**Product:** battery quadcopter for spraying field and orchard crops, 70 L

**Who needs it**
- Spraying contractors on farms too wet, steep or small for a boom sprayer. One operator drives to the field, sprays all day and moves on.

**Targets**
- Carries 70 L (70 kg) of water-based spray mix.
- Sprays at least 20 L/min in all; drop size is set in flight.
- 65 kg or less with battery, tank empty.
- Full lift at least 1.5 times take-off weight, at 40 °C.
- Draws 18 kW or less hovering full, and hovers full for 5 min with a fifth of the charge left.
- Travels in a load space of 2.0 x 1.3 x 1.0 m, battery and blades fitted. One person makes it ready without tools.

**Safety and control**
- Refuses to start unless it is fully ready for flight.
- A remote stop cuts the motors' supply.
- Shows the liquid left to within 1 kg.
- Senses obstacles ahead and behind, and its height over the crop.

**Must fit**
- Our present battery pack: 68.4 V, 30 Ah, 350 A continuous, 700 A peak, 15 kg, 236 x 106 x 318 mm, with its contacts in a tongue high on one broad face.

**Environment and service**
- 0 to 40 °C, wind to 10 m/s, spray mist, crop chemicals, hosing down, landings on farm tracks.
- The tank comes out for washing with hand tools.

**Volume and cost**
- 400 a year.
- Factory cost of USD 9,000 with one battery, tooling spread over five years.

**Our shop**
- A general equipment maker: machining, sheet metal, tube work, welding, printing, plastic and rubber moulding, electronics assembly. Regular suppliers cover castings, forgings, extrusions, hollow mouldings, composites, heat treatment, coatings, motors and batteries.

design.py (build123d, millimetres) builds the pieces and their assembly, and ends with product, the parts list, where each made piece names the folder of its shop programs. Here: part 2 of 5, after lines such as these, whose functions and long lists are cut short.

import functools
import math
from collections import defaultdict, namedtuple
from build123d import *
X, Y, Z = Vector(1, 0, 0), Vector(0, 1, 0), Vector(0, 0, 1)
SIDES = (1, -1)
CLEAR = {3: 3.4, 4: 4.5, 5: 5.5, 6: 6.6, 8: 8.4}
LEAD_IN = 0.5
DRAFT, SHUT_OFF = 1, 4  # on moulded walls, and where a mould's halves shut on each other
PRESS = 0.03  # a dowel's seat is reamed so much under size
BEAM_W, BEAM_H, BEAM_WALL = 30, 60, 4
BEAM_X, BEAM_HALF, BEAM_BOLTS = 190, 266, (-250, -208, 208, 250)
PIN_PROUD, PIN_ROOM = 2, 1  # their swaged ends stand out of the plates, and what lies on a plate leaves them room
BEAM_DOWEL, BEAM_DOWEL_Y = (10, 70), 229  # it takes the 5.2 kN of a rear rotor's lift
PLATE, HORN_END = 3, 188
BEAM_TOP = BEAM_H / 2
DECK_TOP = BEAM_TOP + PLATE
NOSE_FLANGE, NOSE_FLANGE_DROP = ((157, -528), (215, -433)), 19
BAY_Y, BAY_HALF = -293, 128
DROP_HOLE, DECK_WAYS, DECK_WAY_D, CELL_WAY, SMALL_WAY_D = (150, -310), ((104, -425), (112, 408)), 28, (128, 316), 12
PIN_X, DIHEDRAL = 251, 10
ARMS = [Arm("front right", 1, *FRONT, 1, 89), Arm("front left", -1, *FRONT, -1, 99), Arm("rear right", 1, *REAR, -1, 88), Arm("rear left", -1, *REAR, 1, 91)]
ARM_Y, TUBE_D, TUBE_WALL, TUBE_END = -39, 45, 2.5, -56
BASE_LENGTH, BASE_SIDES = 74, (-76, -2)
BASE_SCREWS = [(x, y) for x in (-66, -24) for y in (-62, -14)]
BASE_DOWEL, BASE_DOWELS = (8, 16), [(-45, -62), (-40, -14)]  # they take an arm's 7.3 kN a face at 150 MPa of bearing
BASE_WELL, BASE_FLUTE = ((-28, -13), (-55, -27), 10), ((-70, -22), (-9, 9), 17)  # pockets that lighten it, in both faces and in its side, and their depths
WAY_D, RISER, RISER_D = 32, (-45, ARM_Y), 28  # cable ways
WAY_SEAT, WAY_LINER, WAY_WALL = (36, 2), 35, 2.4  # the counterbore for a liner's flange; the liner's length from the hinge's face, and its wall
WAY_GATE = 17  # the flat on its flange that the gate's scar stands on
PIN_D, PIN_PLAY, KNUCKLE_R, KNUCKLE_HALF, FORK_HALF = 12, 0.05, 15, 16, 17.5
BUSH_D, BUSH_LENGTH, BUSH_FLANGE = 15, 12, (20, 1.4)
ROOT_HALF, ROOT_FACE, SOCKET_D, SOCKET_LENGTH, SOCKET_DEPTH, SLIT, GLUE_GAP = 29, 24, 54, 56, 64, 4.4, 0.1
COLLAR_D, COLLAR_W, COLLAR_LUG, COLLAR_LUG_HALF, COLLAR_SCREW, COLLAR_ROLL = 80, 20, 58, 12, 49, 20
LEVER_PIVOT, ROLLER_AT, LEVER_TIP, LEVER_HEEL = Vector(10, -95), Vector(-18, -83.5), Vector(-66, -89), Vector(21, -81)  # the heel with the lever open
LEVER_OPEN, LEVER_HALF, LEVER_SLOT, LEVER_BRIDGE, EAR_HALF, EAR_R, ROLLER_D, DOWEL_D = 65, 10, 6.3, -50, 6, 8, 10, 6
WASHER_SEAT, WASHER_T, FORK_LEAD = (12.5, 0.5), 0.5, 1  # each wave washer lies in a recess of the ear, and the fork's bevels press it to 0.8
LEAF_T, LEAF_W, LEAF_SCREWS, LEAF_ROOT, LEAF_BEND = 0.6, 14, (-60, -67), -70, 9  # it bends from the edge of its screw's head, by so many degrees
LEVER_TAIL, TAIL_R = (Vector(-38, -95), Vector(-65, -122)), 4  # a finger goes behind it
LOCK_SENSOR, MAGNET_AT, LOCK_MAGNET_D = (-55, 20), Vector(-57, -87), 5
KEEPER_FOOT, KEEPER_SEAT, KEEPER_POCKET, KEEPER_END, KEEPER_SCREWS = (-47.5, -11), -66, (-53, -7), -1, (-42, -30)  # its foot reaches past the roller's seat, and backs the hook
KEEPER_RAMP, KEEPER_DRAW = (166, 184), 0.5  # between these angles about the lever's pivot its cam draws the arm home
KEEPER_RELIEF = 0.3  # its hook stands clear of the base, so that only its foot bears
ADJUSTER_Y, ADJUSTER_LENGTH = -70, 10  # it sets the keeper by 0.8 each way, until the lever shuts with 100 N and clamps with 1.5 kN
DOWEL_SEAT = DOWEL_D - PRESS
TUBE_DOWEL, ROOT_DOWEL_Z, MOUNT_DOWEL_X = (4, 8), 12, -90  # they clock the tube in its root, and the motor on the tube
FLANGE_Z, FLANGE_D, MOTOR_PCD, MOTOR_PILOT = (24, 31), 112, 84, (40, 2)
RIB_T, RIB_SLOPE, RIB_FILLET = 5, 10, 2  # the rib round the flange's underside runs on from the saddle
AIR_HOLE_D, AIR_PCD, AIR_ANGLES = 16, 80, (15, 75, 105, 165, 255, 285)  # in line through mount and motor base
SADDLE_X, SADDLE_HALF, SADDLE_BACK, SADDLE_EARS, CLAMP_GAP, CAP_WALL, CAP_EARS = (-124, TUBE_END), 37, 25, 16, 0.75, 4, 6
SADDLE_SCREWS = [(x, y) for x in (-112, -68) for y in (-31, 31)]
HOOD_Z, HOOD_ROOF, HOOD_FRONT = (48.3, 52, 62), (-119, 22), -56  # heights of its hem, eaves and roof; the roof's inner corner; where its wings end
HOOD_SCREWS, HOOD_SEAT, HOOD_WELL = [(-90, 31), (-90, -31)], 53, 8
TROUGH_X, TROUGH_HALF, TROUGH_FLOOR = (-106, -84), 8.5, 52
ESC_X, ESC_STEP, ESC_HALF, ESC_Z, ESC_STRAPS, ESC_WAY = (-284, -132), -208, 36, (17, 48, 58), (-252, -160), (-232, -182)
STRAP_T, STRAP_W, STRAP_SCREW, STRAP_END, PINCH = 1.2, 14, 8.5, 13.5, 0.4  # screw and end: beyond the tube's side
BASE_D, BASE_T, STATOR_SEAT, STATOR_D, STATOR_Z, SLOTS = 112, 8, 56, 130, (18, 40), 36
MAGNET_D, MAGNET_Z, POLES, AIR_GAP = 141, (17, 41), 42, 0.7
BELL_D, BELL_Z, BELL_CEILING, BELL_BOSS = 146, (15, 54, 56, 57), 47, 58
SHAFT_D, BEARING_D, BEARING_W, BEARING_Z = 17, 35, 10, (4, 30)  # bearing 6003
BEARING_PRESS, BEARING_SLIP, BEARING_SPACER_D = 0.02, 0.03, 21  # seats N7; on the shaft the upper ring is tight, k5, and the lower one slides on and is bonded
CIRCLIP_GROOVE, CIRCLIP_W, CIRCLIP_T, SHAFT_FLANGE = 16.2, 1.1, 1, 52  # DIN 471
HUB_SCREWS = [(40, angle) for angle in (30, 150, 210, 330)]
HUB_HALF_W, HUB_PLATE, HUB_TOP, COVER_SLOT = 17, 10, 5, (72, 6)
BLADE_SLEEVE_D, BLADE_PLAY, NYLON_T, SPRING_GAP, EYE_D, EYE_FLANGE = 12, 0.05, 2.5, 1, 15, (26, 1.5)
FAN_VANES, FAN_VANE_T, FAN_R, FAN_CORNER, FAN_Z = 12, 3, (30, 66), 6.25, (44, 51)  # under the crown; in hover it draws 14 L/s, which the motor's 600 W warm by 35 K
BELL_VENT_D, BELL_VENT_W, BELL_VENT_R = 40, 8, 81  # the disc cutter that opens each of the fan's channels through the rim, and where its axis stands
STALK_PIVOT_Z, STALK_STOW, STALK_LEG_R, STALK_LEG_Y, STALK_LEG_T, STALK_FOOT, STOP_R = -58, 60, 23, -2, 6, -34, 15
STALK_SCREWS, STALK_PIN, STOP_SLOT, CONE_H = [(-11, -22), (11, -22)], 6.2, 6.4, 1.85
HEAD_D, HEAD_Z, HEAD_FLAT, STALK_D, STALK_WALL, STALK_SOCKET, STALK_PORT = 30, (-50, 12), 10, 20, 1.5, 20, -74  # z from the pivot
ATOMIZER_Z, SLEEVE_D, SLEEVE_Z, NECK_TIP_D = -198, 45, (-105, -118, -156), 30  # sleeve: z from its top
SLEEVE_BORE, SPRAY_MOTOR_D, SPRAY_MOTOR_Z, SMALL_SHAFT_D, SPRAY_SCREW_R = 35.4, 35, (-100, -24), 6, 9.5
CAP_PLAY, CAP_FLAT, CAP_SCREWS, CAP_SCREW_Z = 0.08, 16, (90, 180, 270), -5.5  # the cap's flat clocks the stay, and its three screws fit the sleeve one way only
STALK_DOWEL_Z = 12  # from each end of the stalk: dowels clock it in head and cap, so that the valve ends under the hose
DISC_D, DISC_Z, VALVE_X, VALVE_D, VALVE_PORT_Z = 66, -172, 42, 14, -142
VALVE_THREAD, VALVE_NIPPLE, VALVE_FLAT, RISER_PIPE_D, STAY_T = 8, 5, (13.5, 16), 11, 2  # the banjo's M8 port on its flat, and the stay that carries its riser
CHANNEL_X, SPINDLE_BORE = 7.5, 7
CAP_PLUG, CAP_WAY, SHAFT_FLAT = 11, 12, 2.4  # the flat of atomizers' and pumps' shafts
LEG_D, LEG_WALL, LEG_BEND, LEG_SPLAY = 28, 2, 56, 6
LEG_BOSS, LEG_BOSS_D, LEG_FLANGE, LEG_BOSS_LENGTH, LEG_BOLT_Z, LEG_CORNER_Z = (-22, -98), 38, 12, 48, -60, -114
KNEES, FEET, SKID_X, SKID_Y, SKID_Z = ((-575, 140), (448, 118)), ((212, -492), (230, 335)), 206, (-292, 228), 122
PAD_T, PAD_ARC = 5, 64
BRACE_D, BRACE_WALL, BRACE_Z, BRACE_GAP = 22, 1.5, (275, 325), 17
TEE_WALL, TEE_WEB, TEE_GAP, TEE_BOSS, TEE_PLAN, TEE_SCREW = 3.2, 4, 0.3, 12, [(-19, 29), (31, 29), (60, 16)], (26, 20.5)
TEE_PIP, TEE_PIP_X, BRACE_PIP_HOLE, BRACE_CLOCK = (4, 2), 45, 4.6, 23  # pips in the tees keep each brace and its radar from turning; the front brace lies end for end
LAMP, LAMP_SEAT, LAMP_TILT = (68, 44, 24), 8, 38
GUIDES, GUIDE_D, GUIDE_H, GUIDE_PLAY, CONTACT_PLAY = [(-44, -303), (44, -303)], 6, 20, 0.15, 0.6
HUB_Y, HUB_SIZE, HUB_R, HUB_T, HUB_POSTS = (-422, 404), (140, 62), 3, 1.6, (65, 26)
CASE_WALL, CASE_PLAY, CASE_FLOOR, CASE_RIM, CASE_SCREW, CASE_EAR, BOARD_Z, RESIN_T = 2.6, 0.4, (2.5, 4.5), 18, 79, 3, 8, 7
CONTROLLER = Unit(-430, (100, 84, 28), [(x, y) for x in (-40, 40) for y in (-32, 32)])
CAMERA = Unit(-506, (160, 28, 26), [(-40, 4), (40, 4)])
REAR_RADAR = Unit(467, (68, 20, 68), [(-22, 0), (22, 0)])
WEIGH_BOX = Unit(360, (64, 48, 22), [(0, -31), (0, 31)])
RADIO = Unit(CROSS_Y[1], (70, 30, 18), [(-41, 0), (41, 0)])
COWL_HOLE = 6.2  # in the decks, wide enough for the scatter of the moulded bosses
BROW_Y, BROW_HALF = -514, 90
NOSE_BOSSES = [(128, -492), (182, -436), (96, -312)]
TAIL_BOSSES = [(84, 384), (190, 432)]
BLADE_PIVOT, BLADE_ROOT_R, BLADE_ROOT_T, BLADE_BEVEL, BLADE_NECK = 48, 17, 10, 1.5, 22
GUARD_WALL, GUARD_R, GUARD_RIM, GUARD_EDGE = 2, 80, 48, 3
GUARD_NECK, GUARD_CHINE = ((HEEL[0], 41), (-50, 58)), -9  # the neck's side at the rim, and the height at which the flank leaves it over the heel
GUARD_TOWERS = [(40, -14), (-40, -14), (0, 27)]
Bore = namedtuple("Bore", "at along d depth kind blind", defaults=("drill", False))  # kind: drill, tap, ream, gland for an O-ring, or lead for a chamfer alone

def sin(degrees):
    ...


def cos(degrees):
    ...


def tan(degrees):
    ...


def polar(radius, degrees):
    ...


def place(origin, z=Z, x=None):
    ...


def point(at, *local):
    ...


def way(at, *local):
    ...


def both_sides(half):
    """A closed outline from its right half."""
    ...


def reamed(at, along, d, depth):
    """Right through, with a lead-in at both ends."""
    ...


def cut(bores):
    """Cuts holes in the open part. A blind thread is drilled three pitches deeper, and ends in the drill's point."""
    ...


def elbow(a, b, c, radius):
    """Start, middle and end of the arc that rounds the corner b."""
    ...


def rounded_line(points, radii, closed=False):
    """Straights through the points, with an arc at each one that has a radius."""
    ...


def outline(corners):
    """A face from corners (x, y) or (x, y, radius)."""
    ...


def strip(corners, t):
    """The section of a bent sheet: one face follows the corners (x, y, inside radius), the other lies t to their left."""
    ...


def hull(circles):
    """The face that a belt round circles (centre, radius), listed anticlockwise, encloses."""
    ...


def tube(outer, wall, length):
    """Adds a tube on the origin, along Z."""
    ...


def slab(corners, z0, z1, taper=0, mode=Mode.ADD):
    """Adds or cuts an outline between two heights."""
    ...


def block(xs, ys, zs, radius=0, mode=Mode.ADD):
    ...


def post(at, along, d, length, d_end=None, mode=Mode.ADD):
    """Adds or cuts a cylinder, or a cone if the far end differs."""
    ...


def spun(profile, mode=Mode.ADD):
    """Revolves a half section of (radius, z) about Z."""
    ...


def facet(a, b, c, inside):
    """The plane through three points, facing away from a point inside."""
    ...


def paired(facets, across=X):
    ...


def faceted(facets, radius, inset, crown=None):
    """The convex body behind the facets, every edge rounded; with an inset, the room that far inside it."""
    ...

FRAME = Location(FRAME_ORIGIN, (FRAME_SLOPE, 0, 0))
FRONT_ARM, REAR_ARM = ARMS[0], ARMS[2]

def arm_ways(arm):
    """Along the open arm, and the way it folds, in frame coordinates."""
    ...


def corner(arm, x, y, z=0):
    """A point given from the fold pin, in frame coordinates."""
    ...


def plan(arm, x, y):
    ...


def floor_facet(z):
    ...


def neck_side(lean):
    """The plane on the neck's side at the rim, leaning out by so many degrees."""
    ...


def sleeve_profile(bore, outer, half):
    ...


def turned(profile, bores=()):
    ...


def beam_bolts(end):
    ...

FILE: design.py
def base_screws(arm):
    return [plan(arm, *spot) for spot in BASE_SCREWS]


def dowel_holes(arm, face):
    """From the face of a deck or gusset that lies on the beams. All six are drilled in one set-up, to 0.02 of their places, and the spring pins take up 0.1."""
    spots = [(BEAM_DOWEL[0], (BEAM_X, arm.end * BEAM_DOWEL_Y)), *((BASE_DOWEL[0], plan(arm, *spot)) for spot in BASE_DOWELS)]
    return [Bore((side * x, y, face * BEAM_TOP), Z * face, d, PLATE) for d, (x, y) in spots for side in SIDES]


def case_screws(end):
    return [(side * CASE_SCREW, HUB_Y[end > 0]) for side in SIDES]


def case_holes(arm):
    return [Bore((*spot, DECK_TOP), -Z, 4, PLATE, "tap") for spot in case_screws(arm.end)]


def unit_screws(unit):
    return [(x, unit.y + y) for x, y in unit.screws]


def pierce(d, spots, z):
    cut([Bore((*spot, z), Z, d, PLATE) for spot in spots])


def deck_ways(arm):
    """Where cables pass a deck, but for the hinges' risers."""
    return both_sides([DECK_WAYS[arm.end > 0], *[DROP_HOLE] * (arm.end < 0)])


def deck_holes(arm, bosses, units):
    pierce(CLEAR[6], beam_bolts(arm.end) + both_sides(base_screws(arm)), BEAM_TOP)
    pierce(DECK_WAY_D, deck_ways(arm), BEAM_TOP)
    pierce(RISER_D, both_sides([plan(arm, *RISER)]), BEAM_TOP)
    pierce(COWL_HOLE, both_sides(bosses), BEAM_TOP)
    pierce(CLEAR[4], [spot for unit in units for spot in unit_screws(unit)], BEAM_TOP)
    cut(dowel_holes(arm, 1) + case_holes(arm))


@functools.cache
def make_nose_deck():
    """The nose subframe: its two turned-down edges are the grey rim under the cowl."""
    a, b = map(Vector, NOSE_FLANGE)
    along = (b - a).normalized()
    half = [(BROW_HALF, BROW_Y + 1), (148, -528, 2), *NOSE_FLANGE, (243, -343, 8), (217, -290), (212, -HORN_END, 8), (BAY_HALF, -HORN_END, 8), (BAY_HALF, BAY_Y, 3)]
    with BuildPart() as part:
        slab(both_sides(half), BEAM_TOP, DECK_TOP)
        edge = strip([(-4, BEAM_TOP, 0), (PLATE, BEAM_TOP, PLATE), (PLATE, DECK_TOP - NOSE_FLANGE_DROP, 0)], PLATE)
        flange = Solid.extrude(Plane(b - along * 6, x_dir=along.cross(Z), z_dir=-along) * edge, a - b + along * 12)
        add([flange, flange.mirror(Plane.YZ)])
        deck_holes(FRONT_ARM, NOSE_BOSSES, (CONTROLLER, CAMERA))
        pierce(CLEAR[4], GUIDES, BEAM_TOP)
    return part.part


BEAM_IN, BEAM_OUT = BEAM_X - BEAM_W / 2 - 2, BEAM_X + BEAM_W / 2 + 2
TANK_BAY, HAUNCH_Y = (102, 318, 10), 225


@functools.cache
def make_tail_deck():
    half = [TANK_BAY, (BEAM_IN, HAUNCH_Y, 10), (BEAM_IN, HORN_END, 5), (BEAM_OUT, HORN_END, 5), (BEAM_OUT, 278, 10), (237, 310, 6), (239, 368, 10), (223, 433, 10), (189, 463, 10), (132, 476, 10)]
    with BuildPart() as part:
        slab(both_sides(half + [(40, 480, 10)]), BEAM_TOP, DECK_TOP)
        deck_holes(REAR_ARM, TAIL_BOSSES, (REAR_RADAR, RADIO))
        pierce(10, [(0, REAR_RADAR.y)], BEAM_TOP)
    return part.part


def gusset(arm, inner, outer):
    """The plate under the beams that ties them to two hinge bases; at each beam's end it is 55 mm wide or more."""
    end = arm.end
    half = [*inner, (BEAM_IN, end * HAUNCH_Y, 10), (BEAM_IN, end * HORN_END, 5), (BEAM_OUT, end * HORN_END, 5), (BEAM_OUT, end * (BEAM_HALF + 8), 20),
            (*plan(arm, -14, -3), 5), (*plan(arm, -14, -74), 5), *outer]
    slab(both_sides(half), -DECK_TOP, -BEAM_TOP)
    pierce(CLEAR[6], beam_bolts(end) + both_sides(base_screws(arm)), -DECK_TOP)
    cut(dowel_holes(arm, -1))


@functools.cache
def make_nose_gusset():
    with BuildPart() as part:
        gusset(FRONT_ARM, [(110, -325, 10), (BAY_HALF, -288, 10)], [(130, -368, 20)])
        pierce(DECK_WAY_D, both_sides([DROP_HOLE]), -DECK_TOP)
    return part.part


WEIGH_BOX_HOLES = [Bore((*spot, -DECK_TOP), Z, 3, PLATE, "tap") for spot in unit_screws(WEIGH_BOX)]


@functools.cache
def make_tail_gusset():
    with BuildPart() as part:
        gusset(REAR_ARM, [TANK_BAY], [(60, 372, 10), (30, 399, 10)])
        pierce(RISER_D, both_sides([plan(REAR_ARM, *RISER)]), -DECK_TOP)
        pierce(SMALL_WAY_D, both_sides([CELL_WAY]), -DECK_TOP)
        cut(WEIGH_BOX_HOLES)
    return part.part


# ---------------------------------------------------------------- fold hinge and its lock

BASE_HOLES = [*reamed((0, 0, BEAM_TOP), -Z, PIN_D, BEAM_H), Bore((*RISER, BEAM_TOP), -Z, RISER_D, BEAM_H), Bore(Y * ARM_Y, -X, WAY_D, BASE_LENGTH), Bore(Y * ARM_Y, -X, *WAY_SEAT),
              *(Bore((*spot, side * BEAM_TOP), -Z * side, 6, 15, "tap", True) for spot in BASE_SCREWS for side in SIDES),
              Bore((0, ADJUSTER_Y, 0), -X, 6, -KEEPER_POCKET[1] + 1, "tap"), *(Bore((-BASE_LENGTH, y, 0), X, 3, 9, "tap", True) for y in LEAF_SCREWS),
              *(Bore((x, KEEPER_SEAT, 0), Y, 5, ARM_Y - WAY_D / 2 - KEEPER_SEAT + 1, "tap") for x in KEEPER_SCREWS),
              *(Bore((LOCK_SENSOR[0], BASE_SIDES[0], side * LOCK_SENSOR[1]), Y, 3, 8, "tap", True) for side in SIDES)]
BASE_HOLES += [Bore((*spot, side * BEAM_TOP), -Z * side, BASE_DOWEL[0], *ending) for spot in BASE_DOWELS for side in SIDES for ending in ((BASE_DOWEL[1] - PIN_PROUD - PLATE + PIN_ROOM, "drill", True), (LEAD_IN, "lead"))]
KEEPER_R, CORNER_R, FLUTE_R = 2.25, 4.25, 6.25  # what the 4 mm, the 8 mm and the 12 mm cutter leave
POCKET_HALF = EAR_HALF + 0.1
FORK_Y, FORK_FLOOR = -KNUCKLE_R - 5, -KNUCKLE_R - 1.5
BASE_RECESS = ARM_Y + WAY_D / 2 - 3  # beside the fork; it opens into the cable way


@functools.cache
def make_hinge_base():
    """The fixed half of a hinge: a fork for the pin on one side, the keeper's pocket on the other."""
    (lever_side, pin_side), r = BASE_SIDES, KNUCKLE_R
    with BuildPart() as part:
        slab([(0, lever_side), (0, BASE_RECESS), (-2 * CORNER_R, BASE_RECESS, CORNER_R), (-2 * CORNER_R, -r, CORNER_R), (r, -r, r), (r, r, r), (-r * tan(15), r, r),
              (-34, pin_side, 10), (-BASE_LENGTH, pin_side, 2), (-BASE_LENGTH, lever_side)], -BEAM_TOP, BEAM_TOP)
        tail, toe = KEEPER_POCKET
        pocket = outline([(tail, -POCKET_HALF, CORNER_R), (toe, -POCKET_HALF, KEEPER_R), (toe, POCKET_HALF, KEEPER_R), (tail, POCKET_HALF, CORNER_R)])
        extrude(Plane.XZ.offset(-KEEPER_SEAT) * pocket, KEEPER_SEAT - lever_side, dir=-Y, mode=Mode.SUBTRACT)
        fork = outline([(FORK_Y, -FORK_HALF, CORNER_R), (30, -FORK_HALF), (30, FORK_HALF), (FORK_Y, FORK_HALF, CORNER_R)])
        extrude(Plane.YZ.offset(FORK_FLOOR) * fork, 40, dir=X, mode=Mode.SUBTRACT)
        xs, ys, deep = BASE_WELL
        for face in SIDES:
            block(xs, ys, sorted((face * BEAM_TOP, face * (BEAM_TOP - deep))), CORNER_R, Mode.SUBTRACT)
        xs, zs, deep = BASE_FLUTE
        flute = outline([(x, z, FLUTE_R) for x, z in zip(xs + xs[::-1], (zs[0], zs[0], zs[1], zs[1]))])
        extrude(Plane.XZ.offset(deep - pin_side) * flute, deep + 2 * r, dir=Y, mode=Mode.SUBTRACT)
        cut(BASE_HOLES)
    return part.part


ROLLER_SEAT = ROLLER_D / 2 + 0.01
KEEPER_BACK = ROLLER_AT.Y + ROLLER_SEAT
KEEPER_HOLES = [Bore((x, KEEPER_BACK, 0), Y, CLEAR[6], KEEPER_SEAT - KEEPER_BACK) for x in KEEPER_SCREWS]


@functools.cache
def make_lock_keeper():
    """A hardened hook, whose foot slides in the base's pocket. The roller climbs its cam, and ends on a dwell that no pull can turn it off."""
    touch = ROLLER_AT + (LEVER_PIVOT - ROLLER_AT).normalized() * ROLLER_SEAT
    reach, (tail, toe), side = (touch - LEVER_PIVOT).length, KEEPER_FOOT, BASE_SIDES[0] - KEEPER_RELIEF
    crest, entry = LEVER_PIVOT + polar(reach, KEEPER_RAMP[0]), LEVER_PIVOT + polar(reach - KEEPER_DRAW, KEEPER_RAMP[1])
    with BuildPart() as part:
        with BuildSketch(Plane.XY.offset(-EAR_HALF)) as hook:
            with BuildLine():
                Polyline(entry, entry + (4, -4), (KEEPER_END - 2, entry.Y - 4), (KEEPER_END, entry.Y - 2), (KEEPER_END, side), (toe, side), (toe, KEEPER_SEAT), (tail, KEEPER_SEAT), (tail, KEEPER_BACK), (ROLLER_AT.X, KEEPER_BACK))
                RadiusArc((ROLLER_AT.X, KEEPER_BACK), touch, ROLLER_SEAT)
                dwell = RadiusArc(touch, crest, -reach)
                TangentArc(crest, entry, tangent=dwell % 1)
            make_face()
            fillet(hook.vertices().sort_by_distance((toe, side))[0], KEEPER_R)
        extrude(amount=2 * EAR_HALF, dir=Z)
        cut(KEEPER_HOLES)
    return part.part


def root_socket(rise):
    return place((ROOT_FACE, ARM_Y, 0), (cos(rise), 0, sin(rise)), Y)


def root_holes(rise):
    mouth, inward, ear = point(root_socket(rise), 0, 0, SOCKET_LENGTH), way(root_socket(rise), -Z), EAR_HALF - WASHER_SEAT[1]
    return [*reamed((0, 0, KNUCKLE_HALF), -Z, BUSH_D, 2 * KNUCKLE_HALF), *reamed(LEVER_PIVOT + Z * ear, -Z, DOWEL_D + 0.1, 2 * ear),
            Bore(mouth, inward, TUBE_D + GLUE_GAP, SOCKET_DEPTH, "ream")]


ROOT_WAY = [Bore(Y * ARM_Y, X, WAY_D, ROOT_FACE), Bore(Y * ARM_Y, X, *WAY_SEAT)]
WASHER_SEATS = [Bore(LEVER_PIVOT + Z * side * EAR_HALF, -Z * side, *WASHER_SEAT) for side in SIDES]


def root_dowel(rise):
    return Bore(point(root_socket(rise), -SOCKET_D / 2, 0, ROOT_DOWEL_Z), Y, TUBE_DOWEL[0] - PRESS, TUBE_DOWEL[1], "ream")


SLIT_X = (ROOT_FACE + SOCKET_LENGTH - COLLAR_W - 14, ROOT_FACE + SOCKET_LENGTH + 8)
ROOT_SLIT = [(SLIT_X[0], ARM_Y - SLIT / 2, SLIT / 2), (SLIT_X[1], ARM_Y - SLIT / 2), (SLIT_X[1], ARM_Y + SLIT / 2), (SLIT_X[0], ARM_Y + SLIT / 2, SLIT / 2)]


def arm_root(rise):
    """The moving half of a hinge. Its socket leaves at the arm's dihedral, and is slit under the collar."""
    r, side, front, socket = KNUCKLE_R, BASE_SIDES[0], ROOT_FACE + 8, root_socket(rise)
    with BuildPart() as part:
        block((0, front), (side, -r - 1), (-ROOT_HALF, ROOT_HALF))
        slab([(0, -r - 12), (0, -r, CORNER_R), (-r, -r, r - CORNER_R), (-r, r, r), (r * tan(25), r, r), (front, -9), (front, -r - 12)], -KNUCKLE_HALF, KNUCKLE_HALF)
        slab([(0, side), (LEVER_PIVOT.X - EAR_R, LEVER_PIVOT.Y - EAR_R, EAR_R - 1), (LEVER_PIVOT.X + EAR_R, LEVER_PIVOT.Y - EAR_R, EAR_R - 1), (LEVER_PIVOT.X + EAR_R, side - 8, 10), (front, side + 2), (0, side + 2)], -EAR_HALF, EAR_HALF)
        split(bisect_by=Plane(socket), keep=Keep.BOTTOM)
        post(socket.position, way(socket, Z), SOCKET_D, SOCKET_LENGTH)
        cut(root_holes(rise) + ROOT_WAY + WASHER_SEATS + [root_dowel(rise)])
        slab(ROOT_SLIT, *sorted((rise, 5 * rise)), mode=Mode.SUBTRACT)
    return part.part


@functools.cache
def make_arm_root_a():
    return arm_root(DIHEDRAL)


@functools.cache
def make_arm_root_b():
    return arm_root(-DIHEDRAL)


WAY_THROAT = WAY_SEAT[1] - WAY_LINER + 1


@functools.cache
def make_way_liner():
    """One on each side of a fold; origin under its flange. The leads slide through its bell mouth, and turn down the riser over its rounded nose."""
    r, (seat, deep), nose = (WAY_D - GLUE_GAP) / 2, WAY_SEAT, WAY_THROAT - 1
    lean, face, rim = -nose * tan(0.55), deep - 0.2, seat / 2 - 0.2
    with BuildPart() as part:
        spun([(r, 0), (rim, 0), (rim, face), (r - WAY_WALL, face, 3), (r - WAY_WALL - lean, nose, 1), (r - lean, nose, 1)])
        split(bisect_by=Plane.YZ.offset(WAY_GATE), keep=Keep.BOTTOM)
    return part.part


COLLAR_HOLES = [*reamed((0, 0, COLLAR_W / 2), -Z, SOCKET_D, COLLAR_W), Bore((COLLAR_SCREW, COLLAR_LUG_HALF, 0), -Y, CLEAR[6], COLLAR_LUG_HALF),
                Bore((COLLAR_SCREW, -COLLAR_LUG_HALF, 0), Y, 6, COLLAR_LUG_HALF, "tap")]


@functools.cache
def make_collar():
    with BuildPart() as part:
        with BuildSketch() as ring:
            Circle(COLLAR_D / 2)
            Rectangle(COLLAR_LUG, 2 * COLLAR_LUG_HALF, align=(Align.MIN, Align.CENTER))
            fillet(ring.vertices().filter_by_position(Axis.X, 1, COLLAR_D / 2), CORNER_R)
            fillet(ring.vertices().group_by(Axis.X)[-1], 2)
            Rectangle(COLLAR_LUG + 1, SLIT, align=(Align.MIN, Align.CENTER), mode=Mode.SUBTRACT)
        extrude(amount=COLLAR_W / 2, both=True)
        cut(COLLAR_HOLES)
    return part.part


PIN_GROOVE, CLIP_RING_D, CLIP_RING_T = 9, 18.5, 1.1  # E-clip DIN 6799 9
PIN_PROFILE = [(0, 3), (8.5, 3), (9, 2.5), (9, 0), (PIN_D / 2 - PIN_PLAY / 2, 0), (PIN_D / 2 - PIN_PLAY / 2, -BEAM_H - 0.1), (PIN_GROOVE / 2, -BEAM_H - 0.1), (PIN_GROOVE / 2, -BEAM_H - 1.4),
               (PIN_D / 2 - PIN_PLAY / 2, -BEAM_H - 1.4), (PIN_D / 2 - PIN_PLAY / 2, -BEAM_H - 3.5), (PIN_D / 2 - 1, -BEAM_H - 4.5), (0, -BEAM_H - 4.5)]


def bush_profile(bore, outer, length, flange):
    """From under its flange downward."""
    (rim, thick), r = flange, bore / 2
    return [(r + LEAD_IN, thick), (rim / 2, thick), (rim / 2, 0), (outer / 2, 0), (outer / 2, LEAD_IN - length), (outer / 2 - 0.3, -length), (r, -length), (r, thick - LEAD_IN)]


BUSH_PROFILE = bush_profile(PIN_D, BUSH_D + PRESS, BUSH_LENGTH, BUSH_FLANGE)
ROLLER_PROFILE = sleeve_profile(DOWEL_D + 0.1, ROLLER_D, LEVER_SLOT - 0.2)


@functools.cache
def make_fold_pin():
    return turned(PIN_PROFILE)


@functools.cache
def make_fold_bush():
    return turned(BUSH_PROFILE)


@functools.cache
def make_lock_roller():
    return turned(ROLLER_PROFILE)


LEVER_HOLES = [bore for at in (LEVER_PIVOT, ROLLER_AT) for bore in reamed(at + Z * LEVER_HALF, -Z, DOWEL_SEAT, 2 * LEVER_HALF)]
LEVER_HOLES.append(Bore(MAGNET_AT + Z * LEVER_HALF, -Z, LOCK_MAGNET_D + GLUE_GAP, 2 * LEVER_HALF))


def lever_body():
    heel = LEVER_PIVOT + (LEVER_HEEL - LEVER_PIVOT).rotate(Axis.Z, -LEVER_OPEN)
    return hull([(LEVER_TIP, EAR_R), (LEVER_PIVOT, EAR_R + 1), (heel, BASE_SIDES[0] - LEVER_HEEL.Y), (ROLLER_AT, 6.5)])


def fork_mouth():
    """The straight from heel to roller, which leads as the lever goes on its ear."""
    return lever_body().edges().filter_by(GeomType.LINE).sort_by_distance(LEVER_PIVOT + Y * EAR_R)[0]


@functools.cache
def make_lock_lever():
    mouth, wide = fork_mouth(), LEVER_SLOT + FORK_LEAD
    with BuildPart() as part:
        with BuildSketch() as side:
            add(lever_body())
            add(hull([(spot, TAIL_R) for spot in LEVER_TAIL]))
            fillet(side.vertices().sort_by_distance(LEVER_TAIL[0])[:2], CORNER_R)
        extrude(amount=LEVER_HALF, both=True)
        window = outline([(LEVER_BRIDGE, -LEVER_SLOT, LEVER_SLOT - 0.25), (40, -LEVER_SLOT), (40, LEVER_SLOT), (LEVER_BRIDGE, LEVER_SLOT, LEVER_SLOT - 0.25)])
        extrude(Plane.XZ.offset(70) * window, 50, dir=-Y, mode=Mode.SUBTRACT)
        bevels = Plane(mouth @ 0.5, x_dir=Z, z_dir=mouth % 0) * outline([(0, -wide), (wide, 0), (0, wide), (-wide, 0)])
        extrude(bevels, mouth.length / 2 + EAR_R, both=True, mode=Mode.SUBTRACT)
        cut(LEVER_HOLES)
    return part.part


@functools.cache
def make_lever_catch():
    """A leaf on the base whose crest lies behind the lever's tip; a thumb, or the closing lever, presses it aside."""
    knee = Vector(-BASE_LENGTH, LEVER_TIP.Y - 2.7)
    crest = knee + polar(6, -55)
    with BuildPart() as part:
        section = strip([(*tuple(crest + polar(13, -125))[:2], 0), (crest.X, crest.Y, 4 * LEAF_T), (knee.X, knee.Y, 4 * LEAF_T), (knee.X, LEAF_SCREWS[0] + 4, 0)], LEAF_T)
        extrude(section, LEAF_W / 2, both=True)
        cut([Bore((-BASE_LENGTH, y, 0), -X, CLEAR[3], LEAF_T) for y in LEAF_SCREWS])
    return part.part


# ---------------------------------------------------------------- motor mount

MOTOR_SCREWS = [polar(MOTOR_PCD / 2, angle) for angle in range(45, 360, 90)]
AIR_HOLES = [polar(AIR_PCD / 2, angle) for angle in AIR_ANGLES]
MOUNT_HOLES = [*(Bore(at + Z * FLANGE_Z[1], -Z, d, FLANGE_Z[1] - FLANGE_Z[0]) for d, spots in ((CLEAR[6], MOTOR_SCREWS), (AIR_HOLE_D, AIR_HOLES)) for at in spots),
               *(Bore((*spot, FLANGE_Z[1]), -Z, d, FLANGE_Z[1] - FLANGE_Z[0], "tap") for d, spots in ((4, GUARD_TOWERS), (5, STALK_SCREWS)) for spot in spots),
               *(Bore((*spot, SADDLE_EARS), -Z, d, SADDLE_EARS - CLAMP_GAP, "tap") for d, spots in ((5, SADDLE_SCREWS), (4, HOOD_SCREWS)) for spot in spots),
               Bore((0, 0, FLANGE_Z[1]), -Z, MOTOR_PILOT[0], FLANGE_Z[1] - FLANGE_Z[0], "ream")]
MOUNT_DOWEL = Bore((MOUNT_DOWEL_X, 0, FLANGE_Z[1]), -Z, TUBE_DOWEL[0] - PRESS, FLANGE_Z[1] - TUBE_D / 2 + 1, "ream")


RIB_FACE = Plane((TUBE_END, 0, CLAMP_GAP), x_dir=(cos(RIB_SLOPE), 0, sin(RIB_SLOPE)), z_dir=(-sin(RIB_SLOPE), 0, cos(RIB_SLOPE)))
RIB_R = FLANGE_D / 2 - RIB_T


def flange_with(half):
    """The flange's plan, running back to the saddle's end so far to each side."""
    with BuildSketch(mode=Mode.PRIVATE) as plan:
        Circle(FLANGE_D / 2)
        Rectangle(-SADDLE_X[0], 2 * half, align=(Align.MAX, Align.CENTER))
        fillet(plan.vertices().filter_by_position(Axis.X, -FLANGE_D / 2, -1), 9)
    return plan.sketch.face()

@functools.cache
def make_motor_mount():
    """An upturned dish in one with the saddle. Its rib has 17 MPa from the lift in hover, and 31 MPa from the rotor's twice-a-turn 20 N m at 10 m/s."""
    with BuildPart() as part:
        for half, top in ((SADDLE_BACK, FLANGE_Z[1]), (SADDLE_HALF, SADDLE_EARS)):
            extrude(flange_with(half).moved(Location((0, 0, CLAMP_GAP))), top - CLAMP_GAP, dir=Z)
        fillet(part.edges().filter_by(Axis.Z).group_by(Axis.X)[0].sort_by(lambda edge: -abs(edge.center().Y))[:2], 2)
        split(bisect_by=RIB_FACE, keep=Keep.TOP)
        spun([(0, 0), (RIB_R, 0), (RIB_R, FLANGE_Z[0], RIB_FILLET), (0, FLANGE_Z[0])], Mode.SUBTRACT)
        post((SADDLE_X[0], 0, 0), X, TUBE_D, -SADDLE_X[0], mode=Mode.SUBTRACT)
        cut(MOUNT_HOLES + [MOUNT_DOWEL])
    return part.part


TUBE_CAP_HOLES = [Bore((*spot, -CLAMP_GAP - CAP_EARS), Z, CLEAR[5], CAP_EARS) for spot in SADDLE_SCREWS]


def tube_cap_section():
    with BuildSketch() as section:
        Circle(TUBE_D / 2 + CAP_WALL)
        Rectangle(2 * SADDLE_HALF, 2 * (CLAMP_GAP + CAP_EARS))
        Circle(TUBE_D / 2, mode=Mode.SUBTRACT)
        split(bisect_by=Plane.XZ.offset(CLAMP_GAP), keep=Keep.TOP)
        fillet(section.vertices(), 0.5)
    return section.sketch.face()


@functools.cache
def make_tube_cap():
    with BuildPart() as part:
        extrude(Plane.YZ.offset(SADDLE_X[0]) * tube_cap_section(), SADDLE_X[1] - SADDLE_X[0], dir=X)
        cut(TUBE_CAP_HOLES)
    return part.part


@functools.cache
def hood_body(inset):
    """The hood as one solid, running on below its hem: the neck's sides go on up, and slope in to a narrow roof."""
    (_, eaves, top), (near, far), inside = HOOD_Z, GUARD_NECK, (-90, 0, 45)
    back, ridge = Vector(near[0] - GUARD_WALL, 0, eaves + 2), Vector(*HOOD_ROOF, top)
    facets = paired([neck_side(-SHUT_OFF), facet((*near, eaves), (*far, eaves), ridge, inside)], Y)
    facets += [(back, -X * cos(DRAFT) + Z * sin(DRAFT)), facet(back, back + Y, ridge, inside), (ridge, Z), (X * -30, X), floor_facet(30)]
    return faceted(facets, GUARD_EDGE + 1, inset)


def bell_room():
    """What the hood leaves free: a ring round the bell, and all beyond its wings."""
    (hem, _, top), r = HOOD_Z, BELL_D / 2 + 3
    high, lean = top - hem + 2, (top - hem + 2) * tan(SHUT_OFF)
    with BuildPart(mode=Mode.PRIVATE) as room:
        post(Z * (hem - 1), Z, 2 * r, high, 2 * (r + lean))
        slab([(HOOD_FRONT, -r), (0, -r), (0, r), (HOOD_FRONT, r)], hem - 1, top + 1, taper=-SHUT_OFF)
    return room.part


def hood_recesses(outset):
    """The trough in the hood's roof, and the wells for its screws; with an outset, so much larger."""
    (x0, x1), y, top = TROUGH_X, TROUGH_HALF + outset, HOOD_Z[2] + 1
    with BuildPart(mode=Mode.PRIVATE) as rooms:
        slab([(x0 - outset, -y, 2 + outset), (x1 + outset, -y, 2 + outset), (x1 + outset, y, 2 + outset), (x0 - outset, y, 2 + outset)], TROUGH_FLOOR - outset, top, taper=-3)
        for spot in HOOD_SCREWS:
            post((*spot, HOOD_SEAT - outset), Z, HOOD_WELL + 2 * outset, top - HOOD_SEAT + outset, HOOD_WELL + 2 * outset + 0.4)
    return rooms.part.solids()


@functools.cache
def make_wire_guard():
    """The hood over the phase terminals. It stands on the saddle's ears, and lifts off past the bell."""
    with BuildPart() as part:
        add(hood_body(0))
        add(hood_body(GUARD_WALL), mode=Mode.SUBTRACT)
        split(bisect_by=Plane.XY.offset(HOOD_Z[0]), keep=Keep.TOP)
        add([room & hood_body(GUARD_WALL / 2) for room in hood_recesses(GUARD_WALL)])
        add([*hood_recesses(0), bell_room()], mode=Mode.SUBTRACT)
        for spot in HOOD_SCREWS:
            post((*spot, SADDLE_EARS), Z, 8.4, HOOD_SEAT - SADDLE_EARS - 1, 9.1)
            post((*spot, SADDLE_EARS), Z, CLEAR[4] + 0.7, HOOD_SEAT - SADDLE_EARS, CLEAR[4], mode=Mode.SUBTRACT)
    return part.part


def strap(d, seat):
    """A band round the underside of a tube along Z; its feet stop just short of y = seat, so that its screws draw it tight."""
    r, reach = d / 2, seat - PINCH
    half = [(r + STRAP_END, reach, 0), (r, reach, STRAP_T), (r, -r, r)]
    with BuildPart() as part:
        extrude(strip(both_sides(half), STRAP_T), STRAP_W / 2, both=True)
        cut([Bore((side * (r + STRAP_SCREW), reach, 0), -Y, CLEAR[4], STRAP_T) for side in SIDES])
    return part.part


@functools.cache
def make_esc_strap():
    return strap(TUBE_D, ESC_Z[0])


@functools.cache
def make_brace_strap():
    return strap(BRACE_D, BRACE_D / 2)


@functools.cache
def make_lamp_strap():
    return strap(LEG_D, LAMP_SEAT)


# ---------------------------------------------------------------- motor and rotor

def motor_base_profile():
    bore, web, (low, high), top = (BEARING_D - BEARING_PRESS) / 2, BEARING_D / 2 - 2.5, BEARING_Z, STATOR_Z[1]
    pilot, tip = MOTOR_PILOT[0] / 2 - 0.025, -MOTOR_PILOT[1]
    return [(bore + LEAD_IN, top), (STATOR_SEAT / 2 - LEAD_IN, top), (STATOR_SEAT / 2, top - LEAD_IN), (STATOR_SEAT / 2, STATOR_Z[0]), (STATOR_SEAT / 2 + 3, STATOR_Z[0]), (STATOR_SEAT / 2 + 3, BASE_T),
            (BASE_D / 2 - 1, BASE_T), (BASE_D / 2, BASE_T - 1), (BASE_D / 2, 1), (BASE_D / 2 - 1, 0), (pilot, 0), (pilot, tip + LEAD_IN), (pilot - LEAD_IN, tip), (bore + LEAD_IN, tip), (bore, tip + LEAD_IN),
            (bore, low + BEARING_W), (web, low + BEARING_W), (web, high), (bore, high), (bore, top - LEAD_IN)]


def bell_profile():
    (rim, eaves, crown, top), r, seat = BELL_Z, BELL_D / 2, MAGNET_D / 2 + GLUE_GAP / 2
    return [(SHAFT_D / 2, top), (BELL_BOSS / 2, top), (BELL_BOSS / 2 + 1, crown), (r - 3, eaves), (r - 0.8, eaves - 2), (r - 0.8, MAGNET_Z[1] - 4), (r, MAGNET_Z[1] - 5), (r, rim + LEAD_IN), (r - LEAD_IN, rim),
            (seat + LEAD_IN, rim), (seat, rim + LEAD_IN), (seat, MAGNET_Z[1]), (seat - 3, MAGNET_Z[1]), (seat - 3, FAN_Z[0]),
            (SHAFT_FLANGE / 2 + 1, FAN_Z[0]), (SHAFT_FLANGE / 2 + 1, BELL_CEILING), (SHAFT_D / 2 + LEAD_IN, BELL_CEILING), (SHAFT_D / 2, BELL_CEILING + LEAD_IN)]


def shaft_profile():
    r, low, shoulder, top = (SHAFT_D + BEARING_PRESS / 2) / 2, BEARING_Z[0], BEARING_Z[1] + BEARING_W, BELL_Z[3] + 4
    slip = (SHAFT_D - BEARING_SLIP) / 2
    return [(0, top), (r - 1, top), (r - 0.025, top - 1), (r - 0.025, BELL_CEILING), (SHAFT_FLANGE / 2, BELL_CEILING), (SHAFT_FLANGE / 2, shoulder + 1), (r + 2.5, shoulder + 1), (r + 2.5, shoulder), (r, shoulder),
            (r, BEARING_Z[1]), (slip, BEARING_Z[1] - 2), (slip, low), (CIRCLIP_GROOVE / 2, low), (CIRCLIP_GROOVE / 2, low - CIRCLIP_W), (slip, low - CIRCLIP_W), (slip, 1), (slip - LEAD_IN, LEAD_IN), (0, LEAD_IN)]


HUB_SPOTS = [polar(pcd / 2, angle) for pcd, angle in HUB_SCREWS]
MOTOR_BASE_HOLES = [Bore(at, Z, 6, BASE_T, "tap") for at in MOTOR_SCREWS] + [Bore(at, Z, AIR_HOLE_D, BASE_T) for at in AIR_HOLES]
BELL_HOLES = [Bore(at + Z * BELL_Z[3], -Z, CLEAR[5], BELL_Z[3] - BELL_CEILING) for at in HUB_SPOTS]
SHAFT_HOLES = [Bore(at + Z * BELL_CEILING, -Z, 5, BELL_CEILING - STATOR_Z[1] - 1, "tap") for at in HUB_SPOTS]


@functools.cache
def make_motor_base():
    return turned(motor_base_profile(), MOTOR_BASE_HOLES)


def sector(radii, count, web, radius):
    """The room between two of so many radial webs, evenly to both sides of X."""
    half, apex = 180 / count, web / 2 / sin(180 / count)
    with BuildSketch(mode=Mode.PRIVATE) as room:
        add(outline([(apex, 0), *((apex + 2 * radii[1], side * 2 * radii[1] * tan(half)) for side in SIDES)]))
        Circle(radii[1], mode=Mode.INTERSECT)
        Circle(radii[0], mode=Mode.SUBTRACT)
        fillet(room.vertices().filter_by(lambda corner: abs(corner.Y) > 1), radius)
    return room.sketch.face()


@functools.cache
def make_motor_bell():
    """Its closed crown sheds the spray, and the vanes under it are a radial fan for either sense of rotation."""
    with BuildPart() as part:
        spun(bell_profile())
        with BuildSketch(Plane.XY.offset(FAN_Z[0])):
            with PolarLocations(0, FAN_VANES):
                add(sector(FAN_R, FAN_VANES, FAN_VANE_T, FAN_CORNER))
        extrude(amount=FAN_Z[1] - FAN_Z[0], mode=Mode.SUBTRACT)
        with BuildSketch(Plane.XY.offset(FAN_Z[1])):
            with PolarLocations(BELL_VENT_R, FAN_VANES):
                Circle(BELL_VENT_D / 2)
        extrude(amount=-BELL_VENT_W, mode=Mode.SUBTRACT)
        cut(BELL_HOLES)
    return part.part


@functools.cache
def make_motor_shaft():
    return turned(shaft_profile(), SHAFT_HOLES)


BEARING_SPACER_HALF = (BEARING_Z[1] - BEARING_Z[0] - BEARING_W) / 2
BEARING_SPACER_PROFILE = sleeve_profile(SHAFT_D + 0.5, BEARING_SPACER_D, BEARING_SPACER_HALF)


@functools.cache
def make_bearing_spacer():
    """As long as the base's web; through it the press backs the upper inner ring while the shaft goes in."""
    return turned(BEARING_SPACER_PROFILE)


HUB_BLOCK = HUB_PLATE + NYLON_T + BLADE_ROOT_T + EYE_FLANGE[1] + SPRING_GAP  # the blades' gap is set by it
HUB_HOLES = [*(Bore(at + Z * HUB_BLOCK, -Z, CLEAR[5], HUB_BLOCK) for at in HUB_SPOTS), Bore((0, 0, HUB_BLOCK), -Z, SHAFT_D, HUB_BLOCK),
             *(Bore((side * BLADE_PIVOT, 0, HUB_PLATE), -Z, 8, HUB_PLATE, "tap") for side in SIDES)]
BLADE_SLEEVE_PROFILE = sleeve_profile(8.2, BLADE_SLEEVE_D - BLADE_PLAY, (HUB_BLOCK - HUB_PLATE) / 2)
BLADE_BUSH_PROFILE = bush_profile(BLADE_SLEEVE_D, EYE_D + 2 * PRESS, BLADE_ROOT_T - 0.3, EYE_FLANGE)


@functools.cache
def make_blade_clamp():
    stop = BLADE_PIVOT - BLADE_ROOT_R - 0.2
    with BuildPart() as part:
        with BuildSketch():
            SlotCenterToCenter(2 * BLADE_PIVOT - 4, 2 * HUB_HALF_W)
        extrude(amount=HUB_PLATE)
        block((-stop, stop), (-HUB_HALF_W, HUB_HALF_W), (HUB_PLATE, HUB_BLOCK))
        cut(HUB_HOLES)
    return part.part


COVER_HOLES = [*(Bore(at + Z * HUB_TOP, -Z, CLEAR[5], HUB_TOP) for at in HUB_SPOTS), *(Bore((side * BLADE_PIVOT, 0, HUB_TOP), -Z, CLEAR[8], HUB_TOP) for side in SIDES)]


@functools.cache
def make_clamp_cover():
    with BuildPart() as part:
        with BuildSketch():
            SlotCenterToCenter(2 * BLADE_PIVOT - 4, 2 * HUB_HALF_W)
            SlotOverall(*COVER_SLOT, mode=Mode.SUBTRACT)
        extrude(amount=HUB_TOP)
        cut(COVER_HOLES)
    return part.part


@functools.cache
def make_blade_sleeve():
    """The bolt clamps it between both plates, and the blade swings on it."""
    return turned(BLADE_SLEEVE_PROFILE)


@functools.cache
def make_blade_bush():
    """It lines the blade's eye, and the disc spring bears on its flange."""
    return turned(BLADE_BUSH_PROFILE)


# ---------------------------------------------------------------- atomizer and its stalk

BRACKET_HOLES = [Bore((0, STALK_LEG_Y - STALK_LEG_T, STALK_PIVOT_Z), Y, STALK_PIN, STALK_LEG_T), *(Bore((*spot, FLANGE_Z[0]), -Z, CLEAR[5], STALK_LEG_T) for spot in STALK_SCREWS)]


def stop_slot():
    """The arc that the stalk's dowel runs in: its ends are the hanging and the stowed place."""
    play = math.degrees((STOP_SLOT - DOWEL_D) / 2 / STOP_R)
    with BuildSketch(Plane.XZ.offset(-STALK_LEG_Y), mode=Mode.PRIVATE) as slot:
        with Locations((0, STALK_PIVOT_Z)):
            SlotArc(Edge.make_circle(STOP_R, start_angle=270 - STALK_STOW + play, end_angle=270 - play), STOP_SLOT)
    return slot.sketch.face()


@functools.cache
def make_stalk_bracket():
    """An angle under the motor mount."""
    top, low, r = FLANGE_Z[0], STALK_PIVOT_Z - STALK_LEG_R, STALK_LEG_R
    with BuildPart() as part:
        extrude(Plane.XZ.offset(-STALK_LEG_Y) * outline([(-r, top), (-r, low, r), (r, low, r), (r, top)]), STALK_LEG_T, dir=-Y)
        block((-r, r), (STALK_FOOT, STALK_LEG_Y), (top - STALK_LEG_T, top))
        extrude(stop_slot(), STALK_LEG_T, dir=-Y, mode=Mode.SUBTRACT)
        cut(BRACKET_HOLES)
    return part.part


def socket_profile(mouth, floor):
    """The bore that the stalk is bonded in, from its mouth to its floor."""
    r, lead = STALK_D / 2 + GLUE_GAP / 2, math.copysign(LEAD_IN, floor - mouth)
    return [(r + LEAD_IN, mouth), (r, mouth + lead), (r, floor)]


HEAD_SHOULDER = -STALK_LEG_R - 3
HEAD_PROFILE = [(0, HEAD_Z[1]), (HEAD_D / 2 - 3, HEAD_Z[1]), (HEAD_D / 2, HEAD_Z[1] - 3), (HEAD_D / 2, HEAD_Z[0] + 3), (HEAD_D / 2 - 2, HEAD_Z[0]),
                *socket_profile(HEAD_Z[0], HEAD_Z[0] + STALK_SOCKET), (0, HEAD_Z[0] + STALK_SOCKET)]
HEAD_HOLES = [Bore((0, HEAD_FLAT, 0), -Y, STALK_PIN, HEAD_FLAT - STALK_LEG_Y), Bore((0, HEAD_FLAT, -STOP_R), -Y, DOWEL_SEAT, HEAD_FLAT - STALK_LEG_Y, "ream")]
HEAD_DOWEL = Bore((HEAD_D / 2, 0, HEAD_Z[0] + STALK_SOCKET - STALK_DOWEL_Z), -X, TUBE_DOWEL[0] - PRESS, TUBE_DOWEL[1], "ream")


@functools.cache
def make_stalk_head():
    with BuildPart() as part:
        spun(HEAD_PROFILE)
        for flat in ((-HEAD_D, STALK_LEG_Y), (HEAD_FLAT, HEAD_D)):
            block((-HEAD_D, HEAD_D), flat, (HEAD_SHOULDER, HEAD_Z[1]), mode=Mode.SUBTRACT)
        cut(HEAD_HOLES + [HEAD_DOWEL])
    return part.part


CROWN_H = 6  # the atomizer cap's flange, and the floor of its socket
STALK_Z = (ATOMIZER_Z + CROWN_H, HEAD_Z[0] + STALK_SOCKET)
STALK_HOLES = [Bore((STALK_D / 2, 0, z - STALK_Z[0]), -X, d, STALK_D / 2) for z, d in ((STALK_PORT, 8), (STALK_Z[0] + STALK_DOWEL_Z, TUBE_DOWEL[0] + 0.1), (STALK_Z[1] - STALK_DOWEL_Z, TUBE_DOWEL[0] + 0.1))]


@functools.cache
def make_stalk():
    with BuildPart() as part:
        tube(STALK_D, STALK_WALL, STALK_Z[1] - STALK_Z[0])
        cut(STALK_HOLES)
    return part.part


CAP_SPIGOT_R, CAP_SOCKET_R = (SLEEVE_BORE - CAP_PLAY) / 2, 14
ATOMIZER_CAP_PROFILE = [*socket_profile(CROWN_H + STALK_SOCKET, CROWN_H)[::-1], (CAP_SOCKET_R - 1, CROWN_H + STALK_SOCKET), (CAP_SOCKET_R, CROWN_H + STALK_SOCKET - 1), (CAP_SOCKET_R, CROWN_H + 4), (SLEEVE_D / 2 - 1, CROWN_H),
                        (SLEEVE_D / 2, CROWN_H - 1), (SLEEVE_D / 2, STAY_T), (CAP_SPIGOT_R, STAY_T), (CAP_SPIGOT_R, 1 - CAP_PLUG), (CAP_SPIGOT_R - 1, -CAP_PLUG), (CAP_WAY / 2, -CAP_PLUG), (CAP_WAY / 2, CROWN_H)]
CAP_DOWEL = Bore((CAP_SOCKET_R, 0, CROWN_H + STALK_DOWEL_Z), -X, TUBE_DOWEL[0] - PRESS, TUBE_DOWEL[1], "ream")
CAP_HOLES = [CAP_DOWEL, *(Bore(polar(CAP_SPIGOT_R, angle) + Z * CAP_SCREW_Z, -polar(1, angle), 3, 7, "tap", True) for angle in CAP_SCREWS)]
SLEEVE_PROFILE = [(SLEEVE_BORE / 2 + LEAD_IN, 0), (SLEEVE_D / 2, 0), (SLEEVE_D / 2, SLEEVE_Z[0]), (NECK_TIP_D / 2, SLEEVE_Z[1]), (NECK_TIP_D / 2, SLEEVE_Z[2] + 1), (NECK_TIP_D / 2 - 1, SLEEVE_Z[2]),
                  (SPINDLE_BORE / 2, SLEEVE_Z[2]), (SPINDLE_BORE / 2, SPRAY_MOTOR_Z[0]), (SLEEVE_BORE / 2, SPRAY_MOTOR_Z[0]), (SLEEVE_BORE / 2, -LEAD_IN)]
SLEEVE_SCREWS = [Bore(polar(SLEEVE_D / 2, angle) + Z * CAP_SCREW_Z, -polar(1, angle), CLEAR[3], 6) for angle in CAP_SCREWS]
SPRAY_SCREW_SEAT = SPRAY_MOTOR_Z[0] - 20
SLEEVE_WELLS = [Bore((0, side * SPRAY_SCREW_R, SLEEVE_Z[2]), Z, 6.2, SPRAY_SCREW_SEAT - SLEEVE_Z[2]) for side in SIDES]
SLEEVE_HOLES = [*(Bore((0, side * SPRAY_SCREW_R, SPRAY_SCREW_SEAT), Z, CLEAR[3], SPRAY_MOTOR_Z[0] - SPRAY_SCREW_SEAT) for side in SIDES),
                Bore((CHANNEL_X, 0, SLEEVE_Z[2]), Z, 5, 16, blind=True)]
VALVE_SEAT = Vector(VALVE_FLAT[0], 0, VALVE_PORT_Z)
VALVE_PORT = [Bore(VALVE_SEAT, -X, VALVE_THREAD, VALVE_NIPPLE + 1.9, "tap"), Bore(VALVE_SEAT, -X, 6.8, VALVE_NIPPLE + 3.8)]


@functools.cache
def make_atomizer_cap():
    with BuildPart() as part:
        spun(ATOMIZER_CAP_PROFILE)
        block((CAP_FLAT, SLEEVE_D), (-SLEEVE_D, SLEEVE_D), (-CAP_PLUG, STAY_T), mode=Mode.SUBTRACT)
        cut(CAP_HOLES)
    return part.part


@functools.cache
def make_atomizer_sleeve():
    """The liquid enters the neck from the side, takes the motor's heat, and drops down a channel into the disc's well."""
    with BuildPart() as part:
        spun(SLEEVE_PROFILE)
        block((VALVE_SEAT.X, NECK_TIP_D), (-NECK_TIP_D, NECK_TIP_D), (VALVE_PORT_Z - VALVE_FLAT[1] / 2, VALVE_PORT_Z + VALVE_FLAT[1] / 2), mode=Mode.SUBTRACT)
        cut(SLEEVE_WELLS + SLEEVE_HOLES + SLEEVE_SCREWS + VALVE_PORT)
    return part.part


@functools.cache
def make_valve_stay():
    """Keyed on the cap's flat, between cap and sleeve, it holds the top of the valve's riser."""
    with BuildPart() as part:
        extrude(hull([(Vector(0, 0), SLEEVE_D / 2), (X * VALVE_X, RISER_PIPE_D / 2 + 3)]), STAY_T, dir=Z)
        with BuildSketch():
            Circle(CAP_SPIGOT_R + 0.15)
            split(bisect_by=Plane.YZ.offset(CAP_FLAT + 0.15), keep=Keep.BOTTOM)
        extrude(amount=STAY_T, mode=Mode.SUBTRACT)
        cut([Bore(X * VALVE_X, Z, RISER_PIPE_D + 0.5, STAY_T)])
    return part.part


def flatted_bore(floor, mouth):
    """Cuts the seat for a shaft with a flat; it opens by half a degree for its core pin."""
    with BuildSketch(Plane.XY.offset(floor)) as seat:
        Circle(SMALL_SHAFT_D / 2 + 0.03)
        split(bisect_by=Plane.YZ.offset(SHAFT_FLAT + 0.03), keep=Keep.BOTTOM)
    with BuildSketch(Plane.XY.offset(mouth)) as opening:
        offset(seat.sketch_local, abs(mouth - floor) * sin(0.55), kind=Kind.INTERSECTION)
    loft([seat.sketch, opening.sketch], ruled=True, mode=Mode.SUBTRACT)


DISC_HUB, DISC_DISH = 10, [(14, 0), (19, 6), (DISC_D / 2, 9)]


@functools.cache
def make_spray_disc():
    """A dish with a well round its hub; the vanes fling the liquid off its rim."""
    r, (well, knee, rim) = DISC_D / 2, DISC_DISH
    with BuildPart() as part:
        spun([(CLEAR[3] / 2, 0), (*well, 3), (*knee, 1.5), rim, (r - 0.1, 11), (18, 8, 3), (13, 2, 1.5), (5.4, 2, 1), (5.1, DISC_HUB), (CLEAR[3] / 2, DISC_HUB)])
        flatted_bore(2, DISC_HUB)
        vane = Solid.extrude_taper(outline([(20, -0.6), (r - 1.5, -0.6), (r - 1.5, 0.6), (20, 0.6)]).moved(Location((0, 0, 8))), Z * 5, DRAFT) - Solid.make_cone(21, r + 12, 5.3, Plane((0, 0, 0)))
        add([vane.rotate(Axis.Z, angle) for angle in range(0, 360, 20)])
    return part.part


# ---------------------------------------------------------------- landing gear

def leg_bracket_holes(hand):
    x, y = LEG_BOSS
    return [*(Bore((u, hand * v, 0), -Z, CLEAR[6], LEG_FLANGE) for u, v in BASE_SCREWS), Bore((RISER[0], hand * RISER[1], 0), -Z, RISER_D, LEG_FLANGE),
            *(Bore((u, hand * v, 0), -Z, BASE_DOWEL[0] + PIN_ROOM, PIN_PROUD + PIN_ROOM) for u, v in BASE_DOWELS),
            Bore((x, hand * y, -LEG_BOSS_LENGTH), Z, LEG_D + 0.2, LEG_BOSS_LENGTH - LEG_FLANGE + 4, "ream"),
            Bore((x + LEG_BOSS_D / 2, hand * y, LEG_BOLT_Z + DECK_TOP), -X, CLEAR[6], LEG_BOSS_D)]


def leg_bracket(hand):
    """A foot under a hinge base, with the socket for a leg."""
    (near, far), boss = (BASE_SCREWS[0], BASE_SCREWS[3]), Vector(LEG_BOSS[0], hand * LEG_BOSS[1])
    pads = [(Vector(x, hand * y), 8) for x, y in (far, (near[0], far[1]), near)] + [(boss, LEG_BOSS_D / 2 + 1)]
    with BuildPart() as part:
        extrude(hull(pads[::hand]), LEG_FLANGE, dir=-Z)
        post(boss, -Z, LEG_BOSS_D, LEG_BOSS_LENGTH)
        cut(leg_bracket_holes(hand))
    return part.part


@functools.cache
def make_leg_bracket_a():
    return leg_bracket(1)


@functools.cache
def make_leg_bracket_b():
    return leg_bracket(-1)


def foot_at(before, foot, after):
    """The centre of the bend at a foot: z toward its crown, y square to its plane."""
    u, v = (foot - before).normalized(), (after - foot).normalized()
    return place(elbow(before, foot, after, LEG_BEND)[1] - (u - v).normalized() * LEG_BEND, u - v, u + v)


@functools.cache
def skid_line(side):
    """The corners of a skid's centre line, from the front socket to the rear one. The feet's pads stand on the floor."""
    halves = []
    for arm, (knee_y, knee_z), foot, y in zip((FRONT_ARM, REAR_ARM), KNEES, FEET, SKID_Y):
        top, bend = (point(FRAME, corner(arm, *LEG_BOSS, z)) for z in (4 - DECK_TOP - LEG_FLANGE, LEG_CORNER_Z))
        knee = Vector(bend.X + math.hypot(knee_y - bend.Y, knee_z - bend.Z) * tan(LEG_SPLAY), knee_y, knee_z)
        foot, rail = Vector(*foot), Vector(SKID_X, y, SKID_Z)
        for _ in range(6):
            at = foot_at(knee, foot, rail)
            foot -= Z * (at.position.Z - LEG_BEND * math.sqrt(1 - way(at, Y).Z ** 2) - LEG_D / 2 - PAD_T)
        halves.append([top, bend, knee, foot, rail])
    return [Vector(side * p.X, p.Y, p.Z) for p in halves[0] + halves[1][::-1]]


def lamp_at(side):
    """On the straight under the front knee: y up the tube, z forward."""
    _, bend, knee, foot, rail = skid_line(side)[:5]
    up = (knee - foot).normalized()
    middle = (elbow(bend, knee, foot, LEG_BEND)[2] + elbow(knee, foot, rail, LEG_BEND)[0]) / 2
    out = X.cross(up).normalized()
    return place(middle, out, up.cross(out))


def lamp_lead_exit(side):
    """Where the lamp's lead leaves the leg, and which way."""
    _, bend, knee = skid_line(side)[:3]
    down = (knee - bend).normalized()
    return bend + down * 52, (down * down.X * side - X * side).normalized()


def skid_holes(side):
    holes = [Bore(point(lamp_at(side), 0, 0, LEG_D / 2), way(lamp_at(side), -Z), 8, LEG_D / 2)]
    at, out = lamp_lead_exit(side)
    holes.append(Bore(at + out * LEG_D / 2, -out, 8, LEG_D / 2))
    for arm in (a for a in ARMS if a.side == side):
        along = way(FRAME, arm_ways(arm)[0])
        holes.append(Bore(point(FRAME, corner(arm, *LEG_BOSS, LEG_BOLT_Z)) + along * LEG_D / 2, -along, CLEAR[6], LEG_D))
    return holes


def skid(side):
    line = skid_line(side)
    with BuildPart() as part:
        with BuildSketch(Plane(line[0], z_dir=line[1] - line[0])):
            Circle(LEG_D / 2)
            Circle(LEG_D / 2 - LEG_WALL, mode=Mode.SUBTRACT)
        sweep(path=rounded_line(line, [0, *[LEG_BEND] * (len(line) - 2), 0]))
        cut(skid_holes(side))
    return part.part


@functools.cache
def make_right_skid():
    return skid(1)


@functools.cache
def make_left_skid():
    return skid(-1)


def round_bend(section, arc=PAD_ARC):
    """A section (across, outward from the bend's centre) swung about Y, evenly to both sides of Z."""
    return Solid.revolve((Plane.YZ * section).rotate(Axis.Y, -arc / 2), arc, Axis.Y)


@functools.cache
def make_foot_pad():
    with BuildSketch() as section:
        with Locations((0, LEG_BEND)):
            Circle(LEG_D / 2 + PAD_T)
            Circle(LEG_D / 2, mode=Mode.SUBTRACT)
        split(bisect_by=Plane.XZ.offset(-LEG_BEND), keep=Keep.BOTTOM)
    with BuildPart() as part:
        add(round_bend(section.sketch.face()))
    return part.part


def brace_joint(side, end):
    """Where a brace meets a leg, and the way up that leg."""
    bend, knee = skid_line(side)[1:3] if end < 0 else skid_line(side)[:-4:-1][1:]
    return knee + (bend - knee) * ((BRACE_Z[end > 0] - knee.Z) / (bend.Z - knee.Z)), (bend - knee).normalized()


BRACE_HALF = round(brace_joint(1, -1)[0].X - BRACE_GAP)
BRACE_HOLES = [Bore((BRACE_D / 2, 0, BRACE_HALF), -X, 3.3, BRACE_D / 2)]  # for the screw that keeps the radar's shelf from turning
BRACE_HOLES += [Bore(polar(BRACE_D / 2, BRACE_CLOCK) + Z * (BRACE_HALF + side * (BRACE_HALF + BRACE_GAP - TEE_PIP_X)), -polar(1, BRACE_CLOCK), BRACE_PIP_HOLE, BRACE_D) for side in SIDES]


@functools.cache
def make_brace():
    with BuildPart() as part:
        tube(BRACE_D, BRACE_WALL, 2 * BRACE_HALF)
        cut(BRACE_HOLES)
    return part.part


def tee_spot(x, y):
    """A point of the tee clamp, leaned with the leg."""
    return x + y * tan(LEG_SPLAY), y


TEE_SCREWS = [tee_spot(TEE_SCREW[0], side * TEE_SCREW[1]) for side in SIDES]
